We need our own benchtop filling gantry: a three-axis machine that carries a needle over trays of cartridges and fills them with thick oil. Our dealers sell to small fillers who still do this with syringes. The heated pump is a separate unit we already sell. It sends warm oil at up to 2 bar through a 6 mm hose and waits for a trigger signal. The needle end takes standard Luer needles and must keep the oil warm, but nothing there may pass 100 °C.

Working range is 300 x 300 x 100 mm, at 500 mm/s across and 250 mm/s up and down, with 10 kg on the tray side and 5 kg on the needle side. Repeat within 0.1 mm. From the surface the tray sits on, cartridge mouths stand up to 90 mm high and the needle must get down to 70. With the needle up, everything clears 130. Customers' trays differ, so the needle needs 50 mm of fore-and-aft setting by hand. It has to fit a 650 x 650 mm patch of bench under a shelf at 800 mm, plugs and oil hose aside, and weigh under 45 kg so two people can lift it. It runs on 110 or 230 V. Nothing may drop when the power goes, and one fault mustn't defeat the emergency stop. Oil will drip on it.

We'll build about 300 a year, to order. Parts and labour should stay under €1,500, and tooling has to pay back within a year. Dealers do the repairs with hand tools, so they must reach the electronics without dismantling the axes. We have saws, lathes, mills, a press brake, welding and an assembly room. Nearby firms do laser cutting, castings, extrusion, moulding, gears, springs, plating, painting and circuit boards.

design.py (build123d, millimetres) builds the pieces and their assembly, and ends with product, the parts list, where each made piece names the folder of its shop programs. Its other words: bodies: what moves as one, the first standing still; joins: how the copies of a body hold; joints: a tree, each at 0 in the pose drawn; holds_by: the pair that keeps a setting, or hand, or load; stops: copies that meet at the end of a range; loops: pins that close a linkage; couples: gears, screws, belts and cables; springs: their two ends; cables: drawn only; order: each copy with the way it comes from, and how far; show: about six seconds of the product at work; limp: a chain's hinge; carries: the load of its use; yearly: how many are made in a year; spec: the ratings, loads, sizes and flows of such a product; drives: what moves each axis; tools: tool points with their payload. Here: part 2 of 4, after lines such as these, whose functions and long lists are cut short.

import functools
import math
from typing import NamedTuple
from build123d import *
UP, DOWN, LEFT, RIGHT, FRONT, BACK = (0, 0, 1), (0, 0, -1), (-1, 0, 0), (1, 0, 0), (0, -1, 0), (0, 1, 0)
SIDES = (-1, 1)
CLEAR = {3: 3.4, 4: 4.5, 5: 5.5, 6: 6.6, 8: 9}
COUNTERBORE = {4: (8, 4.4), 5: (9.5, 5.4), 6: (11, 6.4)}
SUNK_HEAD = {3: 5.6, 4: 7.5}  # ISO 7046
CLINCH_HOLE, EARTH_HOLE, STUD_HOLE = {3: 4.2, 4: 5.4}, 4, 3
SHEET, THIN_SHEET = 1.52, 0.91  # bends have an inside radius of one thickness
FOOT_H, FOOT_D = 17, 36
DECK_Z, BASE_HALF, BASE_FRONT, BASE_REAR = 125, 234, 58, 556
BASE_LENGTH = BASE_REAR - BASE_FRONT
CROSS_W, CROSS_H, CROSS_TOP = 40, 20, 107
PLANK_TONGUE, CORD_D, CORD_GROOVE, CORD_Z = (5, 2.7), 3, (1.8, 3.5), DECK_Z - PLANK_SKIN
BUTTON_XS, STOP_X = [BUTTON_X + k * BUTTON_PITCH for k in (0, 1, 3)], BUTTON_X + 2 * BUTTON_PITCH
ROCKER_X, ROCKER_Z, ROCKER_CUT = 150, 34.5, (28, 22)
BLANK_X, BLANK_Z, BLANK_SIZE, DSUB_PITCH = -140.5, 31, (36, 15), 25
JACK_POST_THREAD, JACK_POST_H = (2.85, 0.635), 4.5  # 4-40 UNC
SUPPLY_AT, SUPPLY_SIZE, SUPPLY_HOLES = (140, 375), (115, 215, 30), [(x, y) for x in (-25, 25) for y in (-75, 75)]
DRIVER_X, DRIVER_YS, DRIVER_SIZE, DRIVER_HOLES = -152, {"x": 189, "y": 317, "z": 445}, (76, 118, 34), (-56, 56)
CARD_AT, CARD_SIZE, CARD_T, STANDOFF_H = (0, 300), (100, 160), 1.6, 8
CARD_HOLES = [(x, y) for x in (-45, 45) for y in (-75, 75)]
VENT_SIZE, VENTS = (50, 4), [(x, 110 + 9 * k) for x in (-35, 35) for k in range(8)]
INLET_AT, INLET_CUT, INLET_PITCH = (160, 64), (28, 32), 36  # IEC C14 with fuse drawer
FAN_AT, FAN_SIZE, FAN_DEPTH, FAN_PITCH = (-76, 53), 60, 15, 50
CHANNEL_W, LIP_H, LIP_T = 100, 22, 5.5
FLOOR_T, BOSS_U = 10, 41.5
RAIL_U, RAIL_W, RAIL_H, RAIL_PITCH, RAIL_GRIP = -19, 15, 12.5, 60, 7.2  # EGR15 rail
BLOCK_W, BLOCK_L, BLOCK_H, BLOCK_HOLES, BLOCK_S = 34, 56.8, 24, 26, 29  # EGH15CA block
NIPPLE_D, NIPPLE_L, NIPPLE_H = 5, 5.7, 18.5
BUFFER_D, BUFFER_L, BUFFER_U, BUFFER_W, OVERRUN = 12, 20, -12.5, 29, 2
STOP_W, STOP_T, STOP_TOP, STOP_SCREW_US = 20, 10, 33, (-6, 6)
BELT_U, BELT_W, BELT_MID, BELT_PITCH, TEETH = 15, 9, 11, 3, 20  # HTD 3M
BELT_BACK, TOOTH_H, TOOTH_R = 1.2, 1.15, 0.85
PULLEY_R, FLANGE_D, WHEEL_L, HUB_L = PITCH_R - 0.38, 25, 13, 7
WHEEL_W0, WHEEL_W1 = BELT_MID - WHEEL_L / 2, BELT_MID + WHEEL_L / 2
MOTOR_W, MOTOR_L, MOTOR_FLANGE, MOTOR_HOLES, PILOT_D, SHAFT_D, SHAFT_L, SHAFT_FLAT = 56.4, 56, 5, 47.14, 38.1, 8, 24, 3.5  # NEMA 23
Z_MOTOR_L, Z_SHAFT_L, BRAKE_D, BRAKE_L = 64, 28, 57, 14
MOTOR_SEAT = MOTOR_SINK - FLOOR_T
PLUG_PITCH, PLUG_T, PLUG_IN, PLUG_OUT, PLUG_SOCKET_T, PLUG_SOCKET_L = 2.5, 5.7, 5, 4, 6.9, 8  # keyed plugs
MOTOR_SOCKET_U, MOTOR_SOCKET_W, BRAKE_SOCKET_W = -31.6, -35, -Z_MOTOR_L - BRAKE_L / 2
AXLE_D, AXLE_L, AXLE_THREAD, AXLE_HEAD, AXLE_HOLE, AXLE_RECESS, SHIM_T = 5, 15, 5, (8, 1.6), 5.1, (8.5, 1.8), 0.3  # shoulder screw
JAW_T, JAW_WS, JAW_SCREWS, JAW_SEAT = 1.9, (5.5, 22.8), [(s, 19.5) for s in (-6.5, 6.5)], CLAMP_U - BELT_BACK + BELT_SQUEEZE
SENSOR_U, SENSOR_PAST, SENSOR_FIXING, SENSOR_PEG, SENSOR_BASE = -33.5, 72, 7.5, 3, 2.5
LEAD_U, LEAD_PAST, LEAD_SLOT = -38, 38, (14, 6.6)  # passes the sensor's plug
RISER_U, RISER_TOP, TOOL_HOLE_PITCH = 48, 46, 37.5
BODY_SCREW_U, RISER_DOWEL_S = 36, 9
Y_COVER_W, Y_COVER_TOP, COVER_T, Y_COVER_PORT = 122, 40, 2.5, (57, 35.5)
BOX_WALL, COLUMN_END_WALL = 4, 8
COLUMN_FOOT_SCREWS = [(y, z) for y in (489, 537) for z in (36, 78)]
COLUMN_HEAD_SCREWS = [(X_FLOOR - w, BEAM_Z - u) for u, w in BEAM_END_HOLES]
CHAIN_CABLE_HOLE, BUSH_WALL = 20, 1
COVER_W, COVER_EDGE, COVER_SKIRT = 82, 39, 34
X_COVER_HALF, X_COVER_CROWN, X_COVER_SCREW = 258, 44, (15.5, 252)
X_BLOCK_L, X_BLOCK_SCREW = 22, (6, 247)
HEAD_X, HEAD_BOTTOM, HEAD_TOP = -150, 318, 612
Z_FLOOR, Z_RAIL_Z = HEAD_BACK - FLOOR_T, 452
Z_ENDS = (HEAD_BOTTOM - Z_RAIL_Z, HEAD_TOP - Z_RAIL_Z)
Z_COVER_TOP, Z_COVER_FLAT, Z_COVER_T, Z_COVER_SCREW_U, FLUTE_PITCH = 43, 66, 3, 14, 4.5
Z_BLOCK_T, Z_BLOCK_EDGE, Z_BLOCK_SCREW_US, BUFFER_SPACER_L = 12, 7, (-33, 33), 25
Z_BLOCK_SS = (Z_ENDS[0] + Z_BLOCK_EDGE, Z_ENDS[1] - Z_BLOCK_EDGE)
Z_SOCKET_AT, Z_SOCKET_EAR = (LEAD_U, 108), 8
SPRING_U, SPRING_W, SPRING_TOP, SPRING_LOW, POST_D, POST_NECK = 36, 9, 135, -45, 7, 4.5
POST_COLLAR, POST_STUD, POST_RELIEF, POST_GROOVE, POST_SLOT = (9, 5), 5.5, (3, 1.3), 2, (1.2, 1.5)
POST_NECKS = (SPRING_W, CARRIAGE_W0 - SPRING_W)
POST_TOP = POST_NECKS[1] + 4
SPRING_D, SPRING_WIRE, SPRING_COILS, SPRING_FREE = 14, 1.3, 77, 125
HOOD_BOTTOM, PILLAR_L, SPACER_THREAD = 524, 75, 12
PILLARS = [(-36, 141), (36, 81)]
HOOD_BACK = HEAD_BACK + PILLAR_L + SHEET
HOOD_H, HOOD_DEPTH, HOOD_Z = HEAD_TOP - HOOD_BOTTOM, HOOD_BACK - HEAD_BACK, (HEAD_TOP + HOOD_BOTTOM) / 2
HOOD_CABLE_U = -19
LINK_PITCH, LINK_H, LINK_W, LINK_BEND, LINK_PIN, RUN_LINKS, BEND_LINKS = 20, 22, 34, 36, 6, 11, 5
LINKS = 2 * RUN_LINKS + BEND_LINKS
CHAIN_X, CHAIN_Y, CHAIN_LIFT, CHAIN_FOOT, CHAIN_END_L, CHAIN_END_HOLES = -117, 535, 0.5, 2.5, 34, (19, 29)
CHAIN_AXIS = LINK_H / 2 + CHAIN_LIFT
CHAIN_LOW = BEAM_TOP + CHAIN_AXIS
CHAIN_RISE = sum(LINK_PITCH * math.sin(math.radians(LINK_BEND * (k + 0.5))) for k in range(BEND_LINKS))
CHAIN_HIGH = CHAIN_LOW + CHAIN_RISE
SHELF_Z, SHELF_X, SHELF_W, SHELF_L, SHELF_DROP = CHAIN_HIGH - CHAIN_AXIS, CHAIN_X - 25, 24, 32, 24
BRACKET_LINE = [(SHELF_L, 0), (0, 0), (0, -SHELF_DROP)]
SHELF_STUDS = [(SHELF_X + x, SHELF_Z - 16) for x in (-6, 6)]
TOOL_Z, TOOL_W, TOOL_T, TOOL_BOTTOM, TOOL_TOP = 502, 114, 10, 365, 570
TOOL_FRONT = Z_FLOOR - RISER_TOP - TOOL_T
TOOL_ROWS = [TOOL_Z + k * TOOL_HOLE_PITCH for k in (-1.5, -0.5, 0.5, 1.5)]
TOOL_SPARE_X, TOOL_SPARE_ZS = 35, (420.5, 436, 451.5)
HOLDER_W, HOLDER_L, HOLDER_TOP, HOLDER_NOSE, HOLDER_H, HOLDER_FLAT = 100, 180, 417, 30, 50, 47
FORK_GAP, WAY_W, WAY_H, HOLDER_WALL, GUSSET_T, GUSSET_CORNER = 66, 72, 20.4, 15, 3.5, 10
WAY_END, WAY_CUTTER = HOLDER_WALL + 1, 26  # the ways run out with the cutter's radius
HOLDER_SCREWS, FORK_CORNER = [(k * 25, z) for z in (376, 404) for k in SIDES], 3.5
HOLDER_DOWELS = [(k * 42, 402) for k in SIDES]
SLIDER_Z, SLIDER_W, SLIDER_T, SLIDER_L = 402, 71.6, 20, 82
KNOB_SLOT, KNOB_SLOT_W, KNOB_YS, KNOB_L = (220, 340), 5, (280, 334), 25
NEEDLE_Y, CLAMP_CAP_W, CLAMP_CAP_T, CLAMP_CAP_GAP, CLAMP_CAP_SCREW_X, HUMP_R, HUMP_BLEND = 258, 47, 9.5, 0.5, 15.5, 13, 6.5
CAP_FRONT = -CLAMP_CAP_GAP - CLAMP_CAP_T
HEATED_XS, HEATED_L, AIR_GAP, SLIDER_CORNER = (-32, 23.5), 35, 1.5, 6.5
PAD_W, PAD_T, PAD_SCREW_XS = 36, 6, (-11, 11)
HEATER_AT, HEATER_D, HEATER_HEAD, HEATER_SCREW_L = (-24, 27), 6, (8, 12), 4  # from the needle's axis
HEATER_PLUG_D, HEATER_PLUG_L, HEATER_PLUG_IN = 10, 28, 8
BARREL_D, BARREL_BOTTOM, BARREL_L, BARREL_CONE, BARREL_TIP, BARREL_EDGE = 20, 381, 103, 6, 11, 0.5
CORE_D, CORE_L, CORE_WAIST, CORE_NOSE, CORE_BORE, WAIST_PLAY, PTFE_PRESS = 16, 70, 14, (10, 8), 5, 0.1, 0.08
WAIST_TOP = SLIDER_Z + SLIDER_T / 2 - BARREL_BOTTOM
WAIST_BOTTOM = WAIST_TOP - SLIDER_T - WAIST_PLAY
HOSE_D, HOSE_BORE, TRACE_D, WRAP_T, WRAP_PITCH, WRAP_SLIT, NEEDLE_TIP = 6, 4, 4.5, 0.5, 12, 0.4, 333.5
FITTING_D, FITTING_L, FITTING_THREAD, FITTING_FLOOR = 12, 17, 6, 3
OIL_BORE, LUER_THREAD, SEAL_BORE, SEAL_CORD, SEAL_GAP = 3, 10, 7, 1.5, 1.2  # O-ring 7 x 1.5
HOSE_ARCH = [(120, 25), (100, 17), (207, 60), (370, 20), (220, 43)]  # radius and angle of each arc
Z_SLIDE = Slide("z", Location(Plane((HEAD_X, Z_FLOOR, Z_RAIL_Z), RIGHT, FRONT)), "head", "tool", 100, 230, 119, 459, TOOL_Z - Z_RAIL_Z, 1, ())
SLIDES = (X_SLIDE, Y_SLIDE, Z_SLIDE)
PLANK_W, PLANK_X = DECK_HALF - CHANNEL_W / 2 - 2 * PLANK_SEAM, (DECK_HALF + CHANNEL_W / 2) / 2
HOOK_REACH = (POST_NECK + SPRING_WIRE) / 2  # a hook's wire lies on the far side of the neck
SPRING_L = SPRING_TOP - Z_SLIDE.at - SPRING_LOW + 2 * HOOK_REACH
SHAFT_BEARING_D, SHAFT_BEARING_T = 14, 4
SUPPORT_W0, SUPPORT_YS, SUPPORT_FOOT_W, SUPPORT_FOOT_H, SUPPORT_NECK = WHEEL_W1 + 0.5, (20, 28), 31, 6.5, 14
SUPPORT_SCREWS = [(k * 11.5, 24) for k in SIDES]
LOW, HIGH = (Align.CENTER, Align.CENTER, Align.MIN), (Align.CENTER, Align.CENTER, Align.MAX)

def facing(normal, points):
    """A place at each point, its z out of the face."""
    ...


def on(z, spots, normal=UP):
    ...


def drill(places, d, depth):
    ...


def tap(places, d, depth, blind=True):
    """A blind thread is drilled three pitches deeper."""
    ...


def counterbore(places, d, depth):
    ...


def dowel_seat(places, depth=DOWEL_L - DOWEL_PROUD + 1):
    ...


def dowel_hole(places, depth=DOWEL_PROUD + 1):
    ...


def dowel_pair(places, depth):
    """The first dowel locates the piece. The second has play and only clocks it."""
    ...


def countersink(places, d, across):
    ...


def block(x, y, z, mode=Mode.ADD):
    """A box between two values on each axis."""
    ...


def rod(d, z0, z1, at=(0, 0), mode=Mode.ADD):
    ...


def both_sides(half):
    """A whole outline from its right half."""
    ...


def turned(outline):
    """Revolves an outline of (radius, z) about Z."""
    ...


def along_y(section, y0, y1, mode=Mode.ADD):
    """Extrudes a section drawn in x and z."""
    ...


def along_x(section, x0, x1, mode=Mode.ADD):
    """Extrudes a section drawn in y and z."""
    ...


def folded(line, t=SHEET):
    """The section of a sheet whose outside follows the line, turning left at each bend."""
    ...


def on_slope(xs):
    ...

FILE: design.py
def make_x_end_block():
    """Stands on a column's front. Drawn at the right end of the beam."""
    with BuildPart() as end:
        with BuildSketch() as section:
            Polygon(*both_sides([(COVER_W / 2, LIP_H), (COVER_W / 2, 30), (24, COVER_EDGE)]), align=None)
        extrude(Plane.XZ.offset(-X_COVER_HALF) * section.sketch, amount=X_BLOCK_L, dir=FRONT)
        counterbore(on(COVER_EDGE, [(k * X_BLOCK_SCREW[0], X_BLOCK_SCREW[1]) for k in SIDES]), 4, COVER_EDGE - LIP_H)
        tap(on(COVER_EDGE, [(k * X_COVER_SCREW[0], X_COVER_SCREW[1]) for k in SIDES]), 4, 10)
    return end.part


# Head


def z_cover_section():
    half, flat = COVER_W / 2, Z_COVER_FLAT / 2
    with BuildSketch() as section:
        Polygon(*both_sides([(flat - 1, Z_COVER_TOP - Z_COVER_T), (half - COVER_T, COVER_EDGE - 2), (half - COVER_T, COVER_SKIRT), (half, COVER_SKIRT), (half, COVER_EDGE), (flat, Z_COVER_TOP)]), align=None)
        fillet(section.vertices(), 1)
        with Locations((0, Z_COVER_TOP + 0.2)), GridLocations(FLUTE_PITCH, 0, 5, 1):
            Circle(0.7, mode=Mode.SUBTRACT)  # flutes
    return section.sketch


def make_z_cover():
    screws = on(Z_COVER_TOP, [(k * Z_COVER_SCREW_U, s) for k in SIDES for s in Z_BLOCK_SS])
    with BuildPart() as cover:
        along_y(z_cover_section(), *Z_ENDS)
        drill(screws, CLEAR[4], Z_COVER_T)
        countersink(screws, CLEAR[4], SUNK_HEAD[4])
    return cover.part


def make_z_end_block():
    """Backs a buffer. Drawn from its screws, as it lies at the lower end."""
    half, top = BOSS_U - 0.5, Z_COVER_TOP - Z_COVER_T
    with BuildPart() as end:
        with BuildSketch() as section:
            Polygon(*both_sides([(half, 0), (half, top - 11), (half - 11, top)]), align=None)
        along_y(section.sketch, -Z_BLOCK_EDGE, Z_BLOCK_T - Z_BLOCK_EDGE)
        tap(on(0, [(u, 0) for u in Z_BLOCK_SCREW_US], DOWN), 4, 12)
        tap(on(top, [(k * Z_COVER_SCREW_U, 0) for k in SIDES]), 4, 10)
        drill(facing(FRONT, [(BELT_U, -Z_BLOCK_EDGE, BELT_MID)]), 12, Z_BLOCK_T)  # a socket reaches the jack screw
        tap(facing(FRONT, [(0, -Z_BLOCK_EDGE, BUFFER_W)]), 4, Z_BLOCK_T, blind=False)
    return end.part


def make_shaft_support():
    """Reaches over the Z pulley from above. Its bearing holds the end of the motor's shaft against the belt's pull."""
    top, neck = SUPPORT_W0 + SHAFT_BEARING_T, SUPPORT_NECK / 2
    with BuildPart() as support:
        block((-SUPPORT_FOOT_W / 2, SUPPORT_FOOT_W / 2), SUPPORT_YS, (0, SUPPORT_FOOT_H))
        block((-neck, neck), SUPPORT_YS, (0, top))
        with BuildSketch(Plane.XY.offset(SUPPORT_W0)):
            Circle(SHAFT_BEARING_D / 2 + 3)
            Rectangle(SUPPORT_NECK, SUPPORT_YS[1], align=(Align.CENTER, Align.MIN))
        extrude(amount=SHAFT_BEARING_T)
        drill(on(top, [(0, 0)]), SHAFT_BEARING_D - 0.008, SHAFT_BEARING_T)
        drill(on(SUPPORT_FOOT_H, SUPPORT_SCREWS), CLEAR[4], SUPPORT_FOOT_H)
    return support.part


def post_outline():
    """Radius and height, from the stud's tip to the head."""
    r, collar, relief = POST_D / 2, POST_COLLAR[0] / 2, POST_RELIEF[0] / 2
    return [(1.4, -POST_STUD), (2, 0.6 - POST_STUD), (2, -POST_RELIEF[1]), (relief, -POST_RELIEF[1]), (relief, 0), (collar, 0), (collar, POST_COLLAR[1]),
            (r, POST_COLLAR[1]), (r, POST_TOP - 0.5), (r - 0.5, POST_TOP)]


def make_spring_post():
    """The spring's hook lies in the inner neck on the Z body, in the outer on the carriage."""
    with BuildPart() as post:
        turned([(0, -POST_STUD), *post_outline(), (0, POST_TOP)])
        with BuildSketch(*[Plane.XY.offset(w) for w in POST_NECKS]):
            Circle(POST_D)
            Circle(POST_NECK / 2, mode=Mode.SUBTRACT)
        extrude(amount=POST_GROOVE / 2, both=True, mode=Mode.SUBTRACT)
        with Locations((0, 0, POST_TOP)):
            Box(POST_SLOT[0], POST_D, POST_SLOT[1], align=HIGH, mode=Mode.SUBTRACT)  # screwdriver slot
    return post.part


def make_z_spring():
    with BuildPart() as spring:
        rod(SPRING_D, 0, SPRING_L)
        rod(SPRING_D - 2 * SPRING_WIRE, 0, SPRING_L, mode=Mode.SUBTRACT)
    return spring.part


def hood_back():
    with BuildSketch() as back:
        Rectangle(CHANNEL_W - 4 * SHEET, HOOD_H - 4 * SHEET)
        with Locations(*[(u, Z_RAIL_Z + s - HOOD_Z) for u, s in PILLARS]):
            Circle(CLEAR[4] / 2, mode=Mode.SUBTRACT)
        with Locations(*[(x - HEAD_X, z - HOOD_Z) for x, z in SHELF_STUDS]):
            Circle(STUD_HOLE / 2, mode=Mode.SUBTRACT)
        with Locations((HOOD_CABLE_U, CHAIN_HIGH - HOOD_Z)):
            Circle(CHAIN_CABLE_HOLE / 2, mode=Mode.SUBTRACT)
        with Locations((-22, -16)), GridLocations(0, 8, 1, 4):
            SlotOverall(32, VENT_SIZE[1], mode=Mode.SUBTRACT)
    return back.sketch


def make_motor_hood():
    """A folded box over the Z motor, drawn lying on its back."""
    u, s = CHANNEL_W / 2, HOOD_H / 2
    with BuildPart() as hood:
        extrude(hood_back(), amount=SHEET)
        for k in SIDES:
            along_y(folded([(k * (u - 3 * SHEET), 0), (k * u, 0), (k * u, HOOD_DEPTH)][::k]), 2 * SHEET - s, s - 2 * SHEET)
            along_x(folded([(k * (s - 3 * SHEET), 0), (k * s, 0), (k * s, HOOD_DEPTH)][::k]), 2 * SHEET - u, u - 2 * SHEET)
    return hood.part


def make_chain_bracket():
    """Drawn from the top of its shelf, at the hood's back."""
    with BuildPart() as bracket:
        along_x(folded(BRACKET_LINE), -SHELF_W / 2, SHELF_W / 2)
        drill(facing(FRONT, [(x - SHELF_X, 0, z - SHELF_Z) for x, z in SHELF_STUDS]), CLEAR[3], SHEET)
        drill(on(0, [(CHAIN_X - x - SHELF_X, CHAIN_Y - HOOD_BACK) for x in CHAIN_END_HOLES]), CLINCH_HOLE[3], SHEET)
    return bracket.part


# Tool


def make_tool_plate():
    """Drawn in x and height, its front face up."""
    with BuildPart() as plate:
        block((-TOOL_W / 2, TOOL_W / 2), (TOOL_BOTTOM, TOOL_TOP), (0, TOOL_T))
        counterbore(on(TOOL_T, [(k * RISER_U, z) for k in SIDES for z in TOOL_ROWS]), 5, TOOL_T)
        tap(on(TOOL_T, [(k * TOOL_SPARE_X, TOOL_ROWS[-1]) for k in SIDES]), 6, TOOL_T, blind=False)
        tap(on(TOOL_T, [(0, z) for z in TOOL_SPARE_ZS]), 4, TOOL_T, blind=False)
        tap(on(TOOL_T, HOLDER_SCREWS), 5, TOOL_T, blind=False)
        dowel_pair(on(TOOL_T, HOLDER_DOWELS), TOOL_T)
        dowel_hole(on(0, [(k * RISER_U, TOOL_Z + RISER_DOWEL_S) for k in SIDES], DOWN))
    return plate.part


def make_holder():
    """A fork whose ways carry the slider fore and aft, with a gusset under the outer edge of each arm."""
    nose, bottom = TOOL_FRONT - HOLDER_L, HOLDER_TOP - HOLDER_H
    with BuildPart() as holder:
        with BuildSketch() as side:
            Polygon((nose, HOLDER_TOP - HOLDER_NOSE), (TOOL_FRONT - HOLDER_FLAT, bottom), (TOOL_FRONT, bottom), (TOOL_FRONT, HOLDER_TOP), (nose, HOLDER_TOP), align=None)
            fillet(side.vertices().group_by(Axis.X)[0], 1.5)
            with Locations((sum(KNOB_SLOT) / 2, SLIDER_Z)):
                SlotOverall(KNOB_SLOT[1] - KNOB_SLOT[0], KNOB_SLOT_W, mode=Mode.SUBTRACT)
        extrude(Plane.YZ * side.sketch, amount=HOLDER_W / 2, both=True)
        for width, end, radius, z0, z1 in (
            (HOLDER_W - 2 * GUSSET_T, TOOL_FRONT - HOLDER_WALL, GUSSET_CORNER, bottom, HOLDER_TOP - HOLDER_NOSE),
            (FORK_GAP, TOOL_FRONT - HOLDER_WALL, FORK_CORNER, bottom, HOLDER_TOP),
            (WAY_W, TOOL_FRONT - WAY_END, WAY_CUTTER / 2, SLIDER_Z - WAY_H / 2, SLIDER_Z + WAY_H / 2),
        ):
            with BuildSketch(Plane.XY.offset(z0)), Locations((0, end)):
                RectangleRounded(width, 2 * HOLDER_L, radius, align=(Align.CENTER, Align.MAX))
            extrude(amount=z1 - z0, mode=Mode.SUBTRACT)
        drill(facing(BACK, [(x, TOOL_FRONT, z) for x, z in HOLDER_SCREWS]), CLEAR[5], HOLDER_WALL)
        dowel_seat(facing(BACK, [(x, TOOL_FRONT, z) for x, z in HOLDER_DOWELS]))
    return holder.part


def make_slider():
    """Drawn from the needle's axis. It reaches round the heater block without touching it."""
    half, arm, seat = SLIDER_W / 2, HEATED_XS[1] + AIR_GAP, HEATED_L + PAD_T
    with BuildPart() as slider:
        with BuildSketch() as outline:
            Polygon((arm, 0), (half, 0), (half, SLIDER_L), (-half, SLIDER_L), (-half, seat), (arm, seat), align=None)
            corner = outline.vertices().sort_by_distance((arm, seat))[0]
            fillet(outline.vertices() - [corner], 2)
            fillet(outline.vertices().sort_by_distance((arm, seat))[0], SLIDER_CORNER)
        extrude(amount=SLIDER_T / 2, both=True)
        front, rear = facing(RIGHT, [(half, y - NEEDLE_Y, 0) for y in KNOB_YS])
        tap([front], 4, half - arm, blind=False)
        tap([rear], 4, 13)
        counterbore(facing(BACK, [(x, SLIDER_L, 0) for x in PAD_SCREW_XS]), 4, SLIDER_L - seat)
    return slider.part


def make_heat_pad():
    """Keeps the block's heat out of the slider."""
    with BuildPart() as pad:
        Box(PAD_W, PAD_T, SLIDER_T)
        drill(facing(BACK, [(x, PAD_T / 2, 0) for x in PAD_SCREW_XS]), CLEAR[4], PAD_T)
    return pad.part


def make_heater_block():
    """Drawn from the needle's axis. It warms the barrel's core, whose waist lies in its front."""
    left, right = HEATED_XS
    with BuildPart() as heated:
        with BuildSketch() as outline:
            with Locations((left, 0)):
                Rectangle(right - left, HEATED_L, align=Align.MIN)
            fillet(outline.vertices(), 2)
            Circle(CORE_WAIST / 2, mode=Mode.SUBTRACT)
        extrude(amount=SLIDER_T / 2, both=True)
        drill(on(SLIDER_T / 2, [HEATER_AT]), HEATER_D + 0.1, SLIDER_T)
        tap(facing(LEFT, [(left, HEATER_AT[1], 0)]), 4, HEATER_AT[0] - left, blind=False)
        tap(facing(FRONT, [(k * CLAMP_CAP_SCREW_X, 0, 0) for k in SIDES]), 4, 17)
        tap(facing(BACK, [(x, HEATED_L, 0) for x in PAD_SCREW_XS]), 4, 9)
    return heated.part


def make_clamp_cap():
    with BuildPart() as cap:
        with BuildSketch() as outline:
            Circle(HUMP_R)
            with Locations((0, CAP_FRONT)):
                Rectangle(CLAMP_CAP_W, 2 * HUMP_R, align=(Align.CENTER, Align.MIN))
            ears = [v for v in outline.vertices() if abs(v.Y - CAP_FRONT) < 0.01]
            fillet([v for v in ears if abs(v.X) < HUMP_R], HUMP_BLEND)
            fillet(outline.vertices().filter_by(lambda v: v.Y < 0 and abs(v.X) > CLAMP_CAP_W / 2 - 0.01), 1.5)
            with Locations((0, -CLAMP_CAP_GAP)):
                Rectangle(2 * CLAMP_CAP_W, 2 * HUMP_R, align=(Align.CENTER, Align.MIN), mode=Mode.SUBTRACT)
            Circle(CORE_WAIST / 2, mode=Mode.SUBTRACT)
        extrude(amount=SLIDER_T / 2, both=True)
        counterbore(facing(FRONT, [(-CLAMP_CAP_SCREW_X, CAP_FRONT, 0)]), 4, CLAMP_CAP_T)
        drill(facing(FRONT, [(CLAMP_CAP_SCREW_X, CAP_FRONT, 0)]), CLEAR[4], CLAMP_CAP_T)
    return cap.part


def make_barrel_core():
    """Carries the oil. The clamp grips its waist, between two shoulders that fix the needle's height."""
    r, waist, (nose, step) = CORE_D / 2, CORE_WAIST / 2, CORE_NOSE
    with BuildPart() as core:
        turned([(0, 0), (nose / 2, 0), (nose / 2, step), (r, step), (r, WAIST_BOTTOM), (waist, WAIST_BOTTOM), (waist, WAIST_TOP), (r, WAIST_TOP),
                (r, CORE_L - BARREL_EDGE), (r - BARREL_EDGE, CORE_L), (0, CORE_L)])
        drill(on(CORE_L, [(0, 0)]), CORE_BORE, CORE_L)
        tap(on(CORE_L, [(0, 0)]), 6, FITTING_THREAD + 2, blind=False)
        tap(on(0, [(0, 0)], DOWN), 6, LUER_THREAD + 2, blind=False)
    return core.part


def make_barrel():
    """Lags the core and the hose's fitting above the clamp. It slides up the hose to free the fitting."""
    r, bore = BARREL_D / 2, (CORE_D - PTFE_PRESS) / 2
    with BuildPart() as barrel:
        turned([(bore, WAIST_TOP), (r, WAIST_TOP), (r, BARREL_L - BARREL_EDGE), (r - BARREL_EDGE, BARREL_L), (bore, BARREL_L)])
    return barrel.part


def make_barrel_tip():
    """Lags the core below the clamp."""
    r, (nose, step) = BARREL_D / 2, CORE_NOSE
    with BuildPart() as tip:
        turned([(0, 0), (BARREL_TIP / 2, 0), (r, BARREL_CONE), (r, WAIST_BOTTOM), (0, WAIST_BOTTOM)])
        drill(on(WAIST_BOTTOM, [(0, 0)]), nose - PTFE_PRESS, WAIST_BOTTOM)
        drill(on(WAIST_BOTTOM, [(0, 0)]), CORE_D + 0.5, WAIST_BOTTOM - step)
    return tip.part


def make_motion_card():
    with BuildPart() as card:
        with BuildSketch():
            Rectangle(*CARD_SIZE)
            with Locations(*CARD_HOLES):
                Circle(1.6, mode=Mode.SUBTRACT)
        extrude(amount=CARD_T)
    return card.part


# Bought: standard parts

FASTENERS = {
    "Side screw": "ISO4762 M5x16", "Deck screw": "ISO4762 M5x30", "Console screw": "ISO4762 M4x45", "Pan screw": "ISO7380 M4x10",
    "Rear screw": "ISO7045 M4x10", "Blank screw": "ISO7045 M3x6", "Inlet screw": "ISO7045 M3x8",
    "Fan screw": "TAPPING 4.2x13", "Supply screw": "ISO7045 M4x5", "Driver screw": "ISO7045 M4x8", "Card screw": "ISO7045 M3x6",
    "Column screw": "ISO4762 M6x35", "Hatch screw": "ISO7045 M3x6", "End block screw": "ISO4762 M4x20",
    "Rail screw": "ISO4762 M4x14", "Motor screw": "ISO4762 M4x12", "Pulley screw": "ISO4026 M4x4", "Block screw": "ISO4762 M4x8",
    "Clamp screw": "ISO4762 M4x12", "Jaw screw": "ISO7380 M3x8", "Fork screw": "ISO4762 M4x25", "Jack screw": "ISO4017 M4x20",
    "Sensor screw": "ISO7045 M3x10", "Flag screw": "ISO7380 M3x6", "Y plate screw": "ISO7045 M4x10", "Riser screw": "ISO4762 M5x16",
    "Hood screw": "ISO7380 M4x8", "Chain screw": "ISO7045 M3x6", "Holder screw": "ISO4762 M5x25", "Pad screw": "ISO4762 M4x50", "Support screw": "ISO4762 M4x12",
    "Barrel screw": "ISO4762 M4x20", "Heater screw": f"ISO4026 M4x{HEATER_SCREW_L}", "Stop screw": "ISO7380 M4x40", "Earth screw": "ISO7045 M4x10",
}
HEADS = {  # across, high, key
    "ISO4762": {3: (5.5, 3, 2.5), 4: (7, 4, 3), 5: (8.5, 5, 4), 6: (10, 6, 5)},
    "ISO7380": {3: (5.7, 1.65, 2), 4: (7.6, 2.2, 2.5)},
    "ISO7045": {3: (5.6, 2.4, 0), 4: (8, 3.1, 0)},
    "ISO4017": {4: (7, 2.8, 0)},
    "ISO4026": {4: (4, 0, 2)},
    "TAPPING": {4.2: (8, 3.1, 0)},
}


def hexagon(across, z0, z1, mode=Mode.ADD):
    with BuildSketch() as section:
        RegularPolygon(across / 2, 6, major_radius=False)
    extrude(Plane.XY.offset(z0) * section.sketch, amount=z1 - z0, mode=mode)


def cross_recess(top, across):
    with Locations((0, 0, top)):
        for turn in (0, 90):
            Box(across, across / 4.5, across / 2.4, rotation=(0, 0, turn), align=HIGH, mode=Mode.SUBTRACT)


@functools.cache
def screw(name):
    standard, size = FASTENERS[name].split()
    d, length = map(float, size.lstrip("M").split("x"))
    across, high, key = HEADS[standard][d]
    with BuildPart() as piece:
        turned([(0, -length), (0.39 * d, -length), (d / 2, 0.12 * d - length), (d / 2, 0), (0, 0)])
        if standard == "ISO4762":
            rod(across, 0, high)
            chamfer(piece.edges().sort_by(Axis.Z)[-1], high / 10)
        elif standard == "ISO4017":
            hexagon(across, 0, high)
        elif high:
            with BuildSketch(Plane.XZ):
                with BuildLine():
                    rim, crown = (across / 2, high * (0.15 if key else 0.42)), (across * (0.25 if key else 0.3), high)
                    Polyline(crown, (0, high), (0, 0), (across / 2, 0), rim)
                    RadiusArc(rim, crown, -0.55 * across)
                make_face()
            revolve(axis=Axis.Z)
        if key:
            hexagon(key, high - max(0.55 * high, 0.3 * d), high, Mode.SUBTRACT)
        elif standard != "ISO4017":
            cross_recess(high, 0.52 * across)
    return piece.part


def sunk_screw(d, length):
    """ISO 7046."""
    with BuildPart() as piece:
        turned([(0, -length), (0.4 * d, -length), (d / 2, d / 8 - length), (d / 2, (d - SUNK_HEAD[d]) / 2), (SUNK_HEAD[d] / 2, 0), (0, 0)])
        cross_recess(0, 1.05 * d)
    return piece.part


def ring(outer, bore, z0, z1):
    with BuildPart() as piece:
        rod(outer, z0, z1)
        rod(bore, z0, z1, mode=Mode.SUBTRACT)
    return piece.part


def nut(across, bore, high):
    with BuildPart() as piece:
        hexagon(across, 0, high)
        rod(bore, 0, high, mode=Mode.SUBTRACT)
    return piece.part


def dowel(d, length):
    with BuildPart() as pin:
        rod(d, 0, length)
        chamfer(pin.edges().filter_by(GeomType.CIRCLE), d / 10)
    return pin.part


def clinch_nut(d):
    shank, (across, high) = CLINCH_HOLE[d] / 2, {3: (6.3, 1.5), 4: (7.9, 2)}[d]
    with BuildPart() as piece:
        turned([(d / 2, -0.9), (shank, -0.9), (shank, 0), (across / 2, 0), (across / 2, high), (d / 2, high)])
    return piece.part


def spacer(length):
    with BuildPart() as pillar:
        hexagon(7, 0, length)
        rod(4, -8, 0)
        drill(on(length, [(0, 0)]), 4, SPACER_THREAD)
    return pillar.part


def make_jack_post():
    d = JACK_POST_THREAD[0]
    with BuildPart() as post:
        hexagon(4.75, 0, JACK_POST_H)
        rod(d, -5, 0)
        drill(on(JACK_POST_H, [(0, 0)]), d, JACK_POST_H - 0.7)
    return post.part


def make_foot():
    with BuildPart() as foot:
        turned([(0, 0), (FOOT_D / 2 - 3, 0), (FOOT_D / 2, FOOT_H), (4, FOOT_H), (4, FOOT_H + 12), (0, FOOT_H + 12)])
        fillet(foot.edges().filter_by(GeomType.CIRCLE).sort_by(Axis.Z)[0], 2)
    return foot.part


def make_thumb_screw():
    with BuildPart() as knob:
        turned([(0, -KNOB_L), (1.6, -KNOB_L), (2, 0.5 - KNOB_L), (2, 0), (5, 0), (5, 3), (7.2, 3.5), (7.2, 10.5), (6, 12), (0, 12.5)])
        with Locations((0, 0, 8)), PolarLocations(7.5, 20):
            Cylinder(0.7, 10, mode=Mode.SUBTRACT)
    return knob.part


# Bought: guides and drives


def rail_section(play=0):
    half = RAIL_W / 2 + play
    with BuildSketch() as section:
        Polygon(*both_sides([(half, 0), (half, 6 + play), (half - 1.5, 7.5 + play), (half - 1.5, 9 - play), (half, 10.5 - play), (half, RAIL_H + play)]), align=None)
    return section.sketch


def rail(slide):
    with BuildPart() as piece:
        along_y(rail_section(), -slide.rail / 2, slide.rail / 2)
        holes = on(RAIL_H, [(0, s) for s in slide.rail_holes])
        drill(holes, CLEAR[4], RAIL_H)
        drill(holes, 7.5, RAIL_H - RAIL_GRIP)
    return piece.part


BLOCK_TAPS = [(j * BLOCK_HOLES / 2, k * BLOCK_HOLES / 2) for j in SIDES for k in SIDES]


def make_guide_block():
    with BuildPart() as piece:
        block((-BLOCK_W / 2, BLOCK_W / 2), (-20, 20), (4.5, BLOCK_H))
        block((0.5 - BLOCK_W / 2, BLOCK_W / 2 - 0.5), (-BLOCK_L / 2, BLOCK_L / 2), (4.5, BLOCK_H - 1))  # end caps with wipers
        along_y(rail_section(0.04), -BLOCK_L / 2, BLOCK_L / 2, Mode.SUBTRACT)
        drill(on(BLOCK_H, BLOCK_TAPS), 4, 6)
        with Locations(*facing(BACK, [(0, BLOCK_L / 2, NIPPLE_H)])):
            Cylinder(NIPPLE_D / 2, NIPPLE_L, align=LOW)  # grease nipple
    return piece.part


def make_buffer():
    with BuildPart() as buffer:
        rod(BUFFER_D, 0, BUFFER_L)
        rod(4, -STOP_T, 0)
    return buffer.part


def make_idler_axle():
    with BuildPart() as axle:
        rod(AXLE_D - 0.02, 0, AXLE_L)
        chamfer(axle.edges().sort_by(Axis.Z)[-1], 0.3)
        rod(4, AXLE_L, AXLE_L + AXLE_THREAD)
        rod(AXLE_HEAD[0], -AXLE_HEAD[1], 0)
        hexagon(2.5, -AXLE_HEAD[1], 1, Mode.SUBTRACT)
    return axle.part


def plug_section(ways, grip=0):
    """Two bevelled corners key it."""
    x, y = (ways + 1) * PLUG_PITCH / 2 - grip, PLUG_T / 2 - grip
    with BuildSketch() as section:
        Rectangle(2 * x, 2 * y)
        chamfer(section.vertices().group_by(Axis.Y)[-1], 1.2)
    return section.sketch


def lead_plug(ways):
    """Drawn from its socket's mouth."""
    with BuildPart() as plug:
        extrude(Plane.XY.offset(-PLUG_IN) * plug_section(ways), amount=PLUG_IN + PLUG_OUT)
    return plug.part


def plug_socket(mouth, ways):
    with Locations(mouth):
        Box((ways + 2) * PLUG_PITCH, PLUG_SOCKET_T, PLUG_SOCKET_L, align=HIGH)
    extrude(mouth * plug_section(ways, 0.02), amount=-PLUG_IN, mode=Mode.SUBTRACT)


MOTOR_SOCKET, BRAKE_SOCKET = (Plane((MOTOR_SOCKET_U, 0, w), UP, BACK).location for w in (MOTOR_SOCKET_W, BRAKE_SOCKET_W))


def stator(length):
    """With its end shields; the shaft points to +z from the flange."""
    with BuildPart() as motor:
        with BuildSketch():
            RectangleRounded(MOTOR_W, MOTOR_W, 4)
            with GridLocations(MOTOR_HOLES, MOTOR_HOLES, 2, 2):
                Circle(2.5, mode=Mode.SUBTRACT)
        extrude(amount=-MOTOR_FLANGE)
        with BuildSketch():
            Rectangle(MOTOR_W, MOTOR_W)
            with GridLocations(MOTOR_W, MOTOR_W, 2, 2):
                RectangleRounded(20, 20, 5, mode=Mode.SUBTRACT)
        extrude(amount=-length)
        rod(PILOT_D, 0, 1.6)
        plug_socket(MOTOR_SOCKET, 4)
        rod(32.6, 10 - length, -10, mode=Mode.SUBTRACT)
        rod(SHAFT_D + 0.06, 2 - length, 2, mode=Mode.SUBTRACT)
    return motor.part


def make_z_motor():
    """A spring closes the brake on its rear shield whenever the coil has no current."""
    with BuildPart() as motor:
        add(stator(Z_MOTOR_L))
        rod(BRAKE_D, -Z_MOTOR_L - BRAKE_L, -Z_MOTOR_L)
        with BuildSketch(Plane.XY.offset(-Z_MOTOR_L)), GridLocations(MOTOR_W, MOTOR_W, 2, 2):
            RectangleRounded(20, 20, 5)
        extrude(amount=-BRAKE_L, mode=Mode.SUBTRACT)  # a key reaches the flange's screws
        plug_socket(BRAKE_SOCKET, 2)
    return motor.part


def rotor(length, shaft=SHAFT_L):
    with BuildPart() as piece:
        rod(32, 10.2 - length, -10.2)
        rod(SHAFT_D, 3 - length, shaft)
        block((SHAFT_FLAT, SHAFT_D), (-SHAFT_D, SHAFT_D), (4, SHAFT_L), Mode.SUBTRACT)
    return piece.part


TOOTH_CIRCLE = PULLEY_R - TOOTH_H + TOOTH_R
HUB_D, HUB_MID, BEARING = 16, WHEEL_W0 - HUB_L / 2, (5, 11, 5)
BEARING_SEAT = BEARING[1] - 0.008  # M7

def toothed_wheel():
    with BuildSketch() as teeth:
        Circle(PULLEY_R)
        with PolarLocations(TOOTH_CIRCLE, TEETH):
            Circle(TOOTH_R + 0.15, mode=Mode.SUBTRACT)
    extrude(Plane.XY.offset(WHEEL_W0) * teeth.sketch, amount=WHEEL_L)
    rod(FLANGE_D, WHEEL_W0, WHEEL_W0 + 1)
    rod(FLANGE_D, WHEEL_W1 - 1, WHEEL_W1)


def make_pulley():
    with BuildPart() as pulley:
        toothed_wheel()
        rod(HUB_D, WHEEL_W0 - HUB_L, WHEEL_W0)
        rod(SHAFT_D, WHEEL_W0 - HUB_L, WHEEL_W1, mode=Mode.SUBTRACT)
        for way in (RIGHT, BACK):
            drill(facing(way, [Vector(way) * HUB_D / 2 + (0, 0, HUB_MID)]), 4, HUB_D / 2)
    return pulley.part


def make_idler():
    with BuildPart() as idler:
        toothed_wheel()
        rod(BEARING[1] - 1.5, WHEEL_W0, WHEEL_W1, mode=Mode.SUBTRACT)
        rod(BEARING_SEAT, WHEEL_W0, WHEEL_W0 + BEARING[2], mode=Mode.SUBTRACT)
        rod(BEARING_SEAT, WHEEL_W1 - BEARING[2], WHEEL_W1, mode=Mode.SUBTRACT)
    return idler.part


def belt(slide):
    """Endless, drawn from the motor's axis."""
    centres = slide.motor - slide.idler
    teeth = [(k * TOOTH_CIRCLE, -n * BELT_PITCH) for k in SIDES for n in range(int(centres / BELT_PITCH) + 1)]
    with BuildPart() as piece:
        with BuildSketch(Plane.XY.offset(BELT_MID - BELT_W / 2)):
            with Locations((0, -centres / 2)):
                SlotCenterToCenter(centres, 2 * (PULLEY_R + BELT_BACK), rotation=90)
                SlotCenterToCenter(centres, 2 * PULLEY_R, rotation=90, mode=Mode.SUBTRACT)
            step = 360 / TEETH
            teeth += [Vector(TOOTH_CIRCLE, 0).rotate(Axis.Z, step * n) for n in range(1, TEETH // 2)]
            teeth += [Vector(-TOOTH_CIRCLE, 0).rotate(Axis.Z, step * (n + 0.5)) + (0, -centres) for n in range(TEETH // 2)]
            with Locations(*teeth):
                Circle(TOOTH_R)
        extrude(amount=BELT_W)
    return piece.part


def make_home_sensor():
    with BuildPart() as sensor:
        block((-6.5, 6.5), (-11, 11), (0, SENSOR_BASE))
        for k in SIDES:
            block((k * 2.5, k * 6.5), (-3.5, 3.5), (0, 13))
        drill(on(SENSOR_BASE, [(0, SENSOR_FIXING)]), CLEAR[3], SENSOR_BASE)
        rod(SENSOR_PEG, -2, 0, (0, -SENSOR_FIXING))
    return sensor.part


def make_sensor_bush():
    with BuildPart() as bush:
        with BuildSketch():
            SlotOverall(*(size + 0.2 for size in LEAD_SLOT), rotation=90)
            Circle(1.6, mode=Mode.SUBTRACT)
        extrude(amount=-FLOOR_T)
    return bush.part


def make_sensor_socket():
    with BuildPart() as socket:
        block((-3.5, 3.5), (0, Z_SOCKET_EAR + 3.5), (0, 2))
        plug_socket(Pos(0, 0, PLUG_SOCKET_L), 3)
        drill(on(2, [(0, Z_SOCKET_EAR)]), CLEAR[3], 2)
    return socket.part


# Bought: drag chain. A link runs along +x from its socket to its pin, and bends toward +z.

LINK_INNER, LINK_SPLIT = 12.5, 14.8


def link_plate(length=LINK_PITCH):
    """One leaf of a link's side: round at its own pivot, hollow round the next, cut back as the stop of the bend."""
    with BuildSketch() as plate:
        Circle(LINK_H / 2)
        Rectangle(length, LINK_H, align=(Align.MIN, Align.CENTER))
        if length == LINK_PITCH:
            with Locations((LINK_PITCH, 0)):
                Circle(LINK_H / 2 + 0.3, mode=Mode.SUBTRACT)
            with Locations((LINK_PITCH, LINK_H / 2)):
                Rectangle(11.5, 10, mode=Mode.SUBTRACT)
    return plate.sketch


def link_pins(x):
    for k in SIDES:
        with Locations((x, k * (LINK_SPLIT + 1), 0)):
            Cylinder(LINK_PIN / 2, 2.4, rotation=(90, 0, 0))


def link_sockets():
    drill(facing(FRONT, [(0, -LINK_W / 2, 0)]), LINK_PIN + 0.2, LINK_W)


def make_chain_link():
    with BuildPart() as link:
        inner = Pos(LINK_PITCH, 0) * mirror(link_plate(), Plane.YZ, mode=Mode.PRIVATE)
        for k in SIDES:
            along_y(link_plate(), *sorted((k * (LINK_SPLIT + 0.1), k * LINK_W / 2)))
            along_y(inner, *sorted((k * LINK_INNER, k * (LINK_SPLIT - 0.1))))
            block((LINK_PITCH / 2 - 3.2, LINK_PITCH / 2 + 3.2), (-LINK_SPLIT - 1, LINK_SPLIT + 1), (k * (LINK_H / 2 - 2), k * LINK_H / 2))
        link_sockets()
        link_pins(LINK_PITCH)
    return link.part


def make_chain_fixed_end():
    with BuildPart() as end:
        for k in SIDES:
            along_y(Rot(0, 0, 180) * link_plate(CHAIN_END_L), *sorted((k * LINK_INNER, k * (LINK_SPLIT - 0.1))))
        block((-CHAIN_END_L, -12), (-LINK_SPLIT, LINK_SPLIT), (-CHAIN_AXIS, CHAIN_FOOT - CHAIN_AXIS))
        block((-6, 0), (-LINK_INNER - 3, LINK_INNER + 3), (LINK_H / 2 - 0.6, LINK_H), Mode.SUBTRACT)
        link_pins(0)
        drill(on(CHAIN_FOOT - CHAIN_AXIS, [(-x, 0) for x in CHAIN_END_HOLES]), CLEAR[3], CHAIN_FOOT)
    return end.part


def make_chain_moving_end():
    with BuildPart() as end:
        for k in SIDES:
            along_y(link_plate(CHAIN_END_L), *sorted((k * (LINK_SPLIT + 0.1), k * LINK_W / 2)))
        block((13, CHAIN_END_L), (-LINK_W / 2, LINK_W / 2), (CHAIN_AXIS - CHAIN_FOOT, CHAIN_AXIS))
        link_sockets()
        drill(on(CHAIN_AXIS, [(x, 0) for x in CHAIN_END_HOLES]), CLEAR[3], CHAIN_FOOT)
    return end.part


def link_headings(travel):
    """The heading of each link with the head so far from home. The upper run sags by what the bend lacks in height."""
    rolled = travel / (2 * LINK_PITCH) + 0.5
    headings = [min(max(LINK_BEND * (k + 1 - RUN_LINKS - rolled), 0), 180) for k in range(LINKS)]
    lack = CHAIN_RISE - sum(LINK_PITCH * math.sin(math.radians(a)) for a in headings)
    sag = math.degrees(math.asin(lack / (LINK_PITCH * headings.count(180))))
    return [a - sag * (a == 180) for a in headings]


def link_bends(travel):
    headings = link_headings(travel)
    return [b - a for a, b in zip([0, *headings], headings)]


def link_places():
    places = [Pos(CHAIN_X - LINK_PITCH, CHAIN_Y, CHAIN_LOW)]
    for bend in link_bends(0):
        places.append(places[-1] * Pos(LINK_PITCH, 0, 0) * Rot(0, -bend, 0))
    return places[1:]


# Bought: controls and electrics. Panel parts are drawn from the panel's face, their bodies toward -z.

BUTTON_DEPTH, STOP_DEPTH, ROCKER_DEPTH, INLET_DEPTH, SOCKET_DEPTH = 34, 40, 27, 30, 16
SUPPLY_TERMINAL_H, DRIVER_TERMINAL_H, DRIVER_FLANGE = 22, 26, 3


def make_push_button():
    with BuildPart() as button:
        turned([(0, -BUTTON_DEPTH), (7.5, -BUTTON_DEPTH), (7.5, -20), (9.5, -20), (9.5, 0), (11, 0), (11, 0.6), (9.6, 1.8), (8.2, 1.8), (8.2, 0.4), (7, 0.4), (7, 1.8), (0, 1.8)])
    return button.part


def make_stop_body():
    with BuildPart() as body:
        turned([(0, -18), (8, -18), (8, 0), (10, 0), (10, 7), (0, 7)])
        rod(15, -STOP_DEPTH, -18)
    return body.part


def make_stop_mushroom():
    with BuildPart() as head:
        with BuildSketch(Plane.XZ):
            with BuildLine():
                Polyline((0, 7), (9, 7), (9, 10), (15.5, 11), (15.5, 17))
                RadiusArc((15.5, 17), (13.5, 19.6), -3)
                RadiusArc((13.5, 19.6), (0, 22), -39.2)
                Line((0, 22), (0, 7))
            make_face()
        revolve(axis=Axis.Z)
    return head.part


def make_rocker_body():
    width, high = ROCKER_CUT[0] / 2 - 0.1, ROCKER_CUT[1] / 2 - 0.1
    with BuildPart() as body:
        with BuildSketch():
            RectangleRounded(32, 26, 1)
        extrude(amount=2.5)
        block((-width, width), (-high, high), (-18, 0))
        with BuildSketch() as barbs:
            Polygon(*both_sides([(width, -9), (width + 0.6, -SHEET - 0.6), (width + 0.6, -SHEET - 0.05)]), align=None)
        along_y(barbs.sketch, -5, 5)
        with Locations((0, 0, -18)), GridLocations(14, 11, 2, 2):
            Box(0.8, 6.3, ROCKER_DEPTH - 18, align=HIGH)  # tabs
        block((-10.6, 10.6), (-8.6, 8.6), (-4, 2.5), Mode.SUBTRACT)
    return body.part


def make_rocker():
    with BuildPart() as rocker:
        with BuildSketch() as section:
            Polygon((-10.5, -4), (10.5, -4), (10.5, 7), (0, 4.2), (-10.5, 3.4), align=None)
        along_y(section.sketch, -8.5, 8.5)
    return rocker.part


def make_mains_inlet():
    with BuildPart() as inlet:
        with BuildSketch():
            RectangleRounded(INLET_PITCH + 8, INLET_CUT[1] + 4, 5)
            with GridLocations(INLET_PITCH, 0, 2, 1):
                Circle(CLEAR[3] / 2, mode=Mode.SUBTRACT)
        extrude(amount=3)
        with BuildSketch():
            RectangleRounded(INLET_CUT[0] - 0.6, INLET_CUT[1] - 0.6, 2)
        extrude(amount=SHEET - INLET_DEPTH)
        with BuildSketch(Plane.XY.offset(3)):
            Polygon(*both_sides([(12, -3), (12, 8), (7, 13.5)]), align=None)
            with Locations((-7, 3), (7, 3), (0, 7)):
                Rectangle(2, 4, mode=Mode.SUBTRACT)
        extrude(amount=-16, mode=Mode.SUBTRACT)
        block((-11, 11), (-14, -6), (2, 3), Mode.SUBTRACT)  # fuse drawer
    return inlet.part


def make_trigger_socket():
    with BuildPart() as socket:
        turned([(0, -SOCKET_DEPTH), (6, -SOCKET_DEPTH), (6, -9), (8, -9), (8, 0), (9.5, 0), (9.5, 2), (8, 2), (8, 8), (6.4, 8), (6.4, -2), (0, -2)])
        with Locations((0, 0, -2)), GridLocations(6, 0, 2, 1):
            Cylinder(1.2, 7, align=LOW)
    return socket.part


def make_serial_socket():
    with BuildPart() as socket:
        block((-15.4, 15.4), (-6.3, 6.3), (-SHEET - 4, -SHEET))
        block((-9.5, 9.5), (-5.3, 5.3), (-SOCKET_DEPTH, -SHEET))
        with BuildSketch(Plane.XY.offset(-SHEET)) as shell:
            Polygon(*both_sides([(7, -4), (8.4, 4)]), align=None)
            fillet(shell.vertices(), 2)
            with Locations(*[(2.77 * k, 1.42) for k in range(-2, 3)], *[(2.77 * (k + 0.5), -1.42) for k in range(-2, 2)]):
                Circle(0.55, mode=Mode.SUBTRACT)
        extrude(amount=6)
        drill(on(-SHEET, [(k * DSUB_PITCH / 2, 0) for k in SIDES]), JACK_POST_THREAD[0], 4)
    return socket.part


def make_fan():
    with BuildPart() as fan:
        with BuildSketch(Plane.XY.offset(-SHEET)):
            RectangleRounded(FAN_SIZE, FAN_SIZE, 4)
            Circle(FAN_SIZE / 2 - 1.5, mode=Mode.SUBTRACT)
            with GridLocations(FAN_PITCH, FAN_PITCH, 2, 2):
                Circle(1.65, mode=Mode.SUBTRACT)
            Circle(13)
        extrude(amount=-FAN_DEPTH)
        with Locations((0, 0, -SHEET - 1)), PolarLocations(21, 4, 45):
            Box(18, 3, 2)
        with Locations((0, 0, -SHEET - 9)), PolarLocations(19.5, 7):
            Box(15, 13, 1, rotation=(35, 0, 0))
    return fan.part


def make_power_supply():
    (x, y, z) = SUPPLY_SIZE
    with BuildPart() as supply:
        Box(x, y, z, align=LOW)
        block((-x / 2 + 8, x / 2), (-y / 2, 14 - y / 2), (SUPPLY_TERMINAL_H, z), Mode.SUBTRACT)
        with Locations((0, 55, z)), GridLocations(0, 7, 1, 7):
            Box(52, 3.5, 3, mode=Mode.SUBTRACT)
        drill(on(0, SUPPLY_HOLES, DOWN), 4, 6)
    return supply.part


def make_stepper_driver():
    (x, y, z) = DRIVER_SIZE
    with BuildPart() as driver:
        with BuildSketch():
            Rectangle(x, y)
            with Locations(*[(0, s + math.copysign(3, s)) for s in DRIVER_HOLES]):
                SlotCenterToCenter(6, CLEAR[4], rotation=90, mode=Mode.SUBTRACT)
        extrude(amount=DRIVER_FLANGE)
        Box(x, y - 18, z, align=LOW)
        block((x / 2, x / 2 + 10), (-47, -20), (10, DRIVER_TERMINAL_H))  # signal plug
        block((x / 2, x / 2 + 10), (5, 45), (10, DRIVER_TERMINAL_H))  # supply and motor plug
    return driver.part


def cable_bush(hole, length):
    r = hole / 2
    with BuildPart() as bush:
        turned([(r - BUSH_WALL, -length), (r - 0.3, -length), (r + 0.1, 0.8 - length), (r + 0.1, 0), (r + 1.5, 0), (r + 1.5, 1.5), (r - BUSH_WALL, 1.5)])
    return bush.part


def make_deck_seal():
    with BuildPart() as cord:
        Cylinder(CORD_D / 2, BASE_LENGTH, rotation=(90, 0, 0))
    return cord.part


TAG_T, TAG_L, TAG_BARREL, LOCK_T, NUT_H = 0.8, 16, 4.4, 0.5, 3.2


def make_earth_tag():
    with BuildPart() as tag:
        rod(8.5, 0, TAG_T)
        block((0, TAG_L), (-2, 2), (0, TAG_T))
        block((TAG_L / 2, TAG_L), (-TAG_BARREL / 2, TAG_BARREL / 2), (0, TAG_BARREL))
        rod(4.3, 0, TAG_T, mode=Mode.SUBTRACT)
    return tag.part


# Bought: the oil's way

LUER_D, LUER_L, LUER_IN, NEEDLE_D = 11, 10, 3, 1.65  # ISO 80369-7: 6% taper, 4 across at its tip
LUER_TIP = -LUER_L - 2


def luer_radius(z):
    return 2 + 0.03 * (z - LUER_TIP)


def make_luer_adapter():
    """Drawn from the top of its collar. Its shoulder seats on the core and sets the O-ring's squeeze."""
    top = SEAL_GAP + LUER_THREAD
    with BuildPart() as adapter:
        turned([(1.2, LUER_TIP), (2, LUER_TIP), (luer_radius(-LUER_IN), -LUER_IN), (4, -LUER_IN), (4, -LUER_L), (LUER_D / 2, -LUER_L), (LUER_D / 2, 0),
                (SEAL_BORE / 2, 0), (SEAL_BORE / 2, SEAL_GAP), (3, SEAL_GAP), (3, top), (OIL_BORE / 2, top), (OIL_BORE / 2, -LUER_IN), (1.2, -LUER_IN - 1)])
        with Locations((0, 0, -1)), PolarLocations(LUER_D / 2 + 0.5, 8):
            Cylinder(1.1, LUER_L, align=HIGH, mode=Mode.SUBTRACT)  # flutes for the fingers
    return adapter.part


def make_needle():
    tip, top = NEEDLE_TIP - BARREL_BOTTOM + SEAL_GAP, -LUER_IN - 2
    with BuildPart() as needle:
        turned([(0.6, tip), (NEEDLE_D / 2, tip), (NEEDLE_D / 2, -21), (1.8, -21), (2.2, -18), (3.4, -17), (3.4, -12), (2.9, -11), (2.9, top - 1.5), (3.9, top - 1.5), (3.9, top),
                (luer_radius(top), top), (luer_radius(-14), -14), (0.6, -16)])
    return needle.part


def make_luer_seal():
    with BuildPart() as seal:
        Torus((SEAL_BORE + SEAL_CORD) / 2, SEAL_CORD / 2)
    return seal.part


def make_hose_fitting():
    """Screwed into the core, on its own face seal. A toothed collet and a seal inside hold the hose."""
    with BuildPart() as fitting:
        hexagon(FITTING_D, 0, 5)
        rod(FITTING_D - 0.5, 5, FITTING_L - 2)
        rod(FITTING_D - 3, FITTING_L - 2, FITTING_L)  # release ring
        rod(6, -FITTING_THREAD, 0)
        rod(HOSE_D - 0.04, FITTING_FLOOR, FITTING_L, mode=Mode.SUBTRACT)
        rod(OIL_BORE, -FITTING_THREAD, FITTING_FLOOR, mode=Mode.SUBTRACT)
    return fitting.part


HOSE_IN, TRACE_IN = (BARREL_L - CORE_L - z for z in (FITTING_FLOOR, FITTING_L))


def hose_path(aside=0):
    """Rises from the barrel and arches to the right."""
    with BuildLine() as path:
        end, heading = Vector(-aside, 0), Vector(0, 1)
        for radius, angle in HOSE_ARCH:
            arc = JernArc(end, heading, radius + aside, -angle)
            end, heading = arc @ 1, arc % 1
    return Plane.XZ * path.wire()


def run_along(path, section):
    sweep(Pos(path @ 0) * section, path)


def make_hose():
    with BuildPart() as hose:
        with BuildSketch(mode=Mode.PRIVATE) as section:
            Circle(HOSE_D / 2)
            Circle(HOSE_BORE / 2, mode=Mode.SUBTRACT)
        run_along(hose_path(), section.sketch)
        extrude(section.sketch, amount=-HOSE_IN)
    return hose.part


def make_hose_trace():
    """The filler feeds it; it lies under the hose and keeps the oil warm as far as the barrel."""
    path = hose_path(-(HOSE_D + TRACE_D) / 2 - 0.02)
    with BuildPart() as trace:
        with BuildSketch(mode=Mode.PRIVATE) as section:
            Circle(TRACE_D / 2)
        run_along(path, section.sketch)
        extrude(Pos(path @ 0) * section.sketch, amount=-TRACE_IN)
    return trace.part


def make_hose_wrap():
    """A spiral band that binds the trace to the hose."""
    path, wide, thick = hose_path(-TRACE_D / 2), HOSE_D + TRACE_D + 0.1, HOSE_D + 0.1  # its slit is drawn in half turns
    lean = math.degrees(math.atan(WRAP_PITCH / 2 / (wide + 2 * WRAP_T)))
    stations = [(k * WRAP_PITCH / 2 / path.length, (-1) ** k) for k in range(1, int(2 * path.length / WRAP_PITCH))]
    with BuildPart() as wrap:
        with BuildSketch(mode=Mode.PRIVATE) as section:
            SlotOverall(wide + 2 * WRAP_T, thick + 2 * WRAP_T)
            SlotOverall(wide, thick, mode=Mode.SUBTRACT)
        run_along(path, section.sketch)
        with Locations(*[Plane(path @ at, (0, side, 0), (path % at).rotate(Axis.Y, side * lean)).location * Pos(1, 0) for at, side in stations]):
            Box(thick, 2 * wide, WRAP_SLIT, align=(Align.MIN, Align.CENTER, Align.CENTER), mode=Mode.SUBTRACT)
    return wrap.part


def make_heater():
    """Drawn from the top of the block; its head is the socket."""
    with BuildPart() as heater:
        rod(HEATER_D, -SLIDER_T, 0)
        rod(HEATER_HEAD[0], 0, HEATER_HEAD[1])
    return heater.part


def make_heater_plug():
    r = HEATER_PLUG_D / 2
    with BuildPart() as plug:
        turned([(0, 0), (r, 0), (r, 9), (r - 0.6, 9), (r - 0.6, 10), (r, 10), (r, 20), (r - 1.2, HEATER_PLUG_L), (0, HEATER_PLUG_L)])
        drill(on(0, [(0, 0)], DOWN), HEATER_HEAD[0], HEATER_PLUG_IN)
    return plug.part


# Places


def upright(x, y, z, normal):
    """On an upright face: its own y points up."""
    return Location(Plane((x, y, z), Vector(UP).cross(Vector(normal)), normal))


def each(places, piece):
    return [place * piece for place in places]


def on_slides(places):
    """The places that a function gives for a slide, for X, Y and Z in turn."""
    return [slide.frame * place for slide in SLIDES for place in places(slide)]


def on_carriages(places):
    return [slide.carriage * place for slide in SLIDES for place in places]


def on_rear(spots, out=0):
    return [upright(x, BASE_REAR + SHEET + out, z, BACK) for x, z in spots]


def pair(centre, pitch):
    return [(centre[0] + k * pitch / 2, centre[1]) for k in SIDES]


def sunk(d):
    return COUNTERBORE[d][1]


MOTORS = on_slides(lambda s: [Pos(BELT_U, s.motor, MOTOR_SEAT)])
PULLEYS = on_slides(lambda s: [Pos(BELT_U, s.motor)])
IDLERS = on_slides(lambda s: [Pos(BELT_U, s.idler)])
BEARINGS = [place * Pos(0, 0, z) for place in IDLERS for z in (WHEEL_W0, WHEEL_W1 - BEARING[2])]
JAW_U = JAW_SEAT - JAW_T
Z_BLOCKS = [Z_SLIDE.frame * Pos(0, s) * Rot(0, 0, a) for s, a in zip(Z_BLOCK_SS, (0, 180))]
Z_FOOT, Z_HEAD = (place * facing(BACK, [(0, Z_BLOCK_T - Z_BLOCK_EDGE, BUFFER_W)])[0] for place in Z_BLOCKS)
BUFFERS = on_slides(lambda s: [p for k, (u, at) in zip(SIDES, s.stops) for p in facing((0, -k, 0), [(u, at - k * STOP_T / 2, BUFFER_W)])]) + [Z_FOOT, Z_HEAD * Pos(0, 0, BUFFER_SPACER_L)]
Z_SOCKET = Z_SLIDE.frame * Plane((*Z_SOCKET_AT, -FLOOR_T), BACK, DOWN).location
HOOKS = [Z_SLIDE.frame * Pos(SPRING_U, SPRING_TOP + HOOK_REACH, SPRING_W), Z_SLIDE.carriage * Pos(SPRING_U, SPRING_LOW - HOOK_REACH, SPRING_W)]
PLANKS = [Pos(k * PLANK_X, BASE_FRONT + BASE_LENGTH / 2, CROSS_TOP) * Rot(0, 0, a) for k, a in zip(SIDES, (180, 0))]
COLUMN_SEATS = [p for k in SIDES for p in facing((k, 0, 0), [(k * (BASE_HALF + BOX_WALL), y, z) for y, z in COLUMN_FOOT_SCREWS + COLUMN_HEAD_SCREWS])]
LINK_PLACES = link_places()
BUTTONS, (STOP,) = on_slope(BUTTON_XS), on_slope([STOP_X])
CARD_Z = FOOT_H + STANDOFF_H
CARD_SPOTS = [(CARD_AT[0] + x, CARD_AT[1] + y) for x, y in CARD_HOLES]
DRIVER_SPOTS = [(DRIVER_X, y + k) for y in DRIVER_YS.values() for k in DRIVER_HOLES]
HEAD = Pos(HEAD_X, 0, 0)
NEEDLE_X = HEAD_X + (WAY_W - SLIDER_W) / 2  # the thumb screws draw the slider against the right way
SLIDER = Pos(NEEDLE_X, NEEDLE_Y, SLIDER_Z)
BARREL = Pos(NEEDLE_X, NEEDLE_Y, BARREL_BOTTOM)
ADAPTER, HOSE_FOOT = BARREL * Pos(0, 0, -SEAL_GAP), BARREL * Pos(0, 0, BARREL_L)
HEATER = SLIDER * Pos(*HEATER_AT, SLIDER_T / 2)
HEATER_PLUG = HEATER * Pos(0, 0, HEATER_HEAD[1] - HEATER_PLUG_IN)
SUPPLY_SPOTS = [(SUPPLY_AT[0] + x, SUPPLY_AT[1] + y) for x, y in SUPPLY_HOLES]
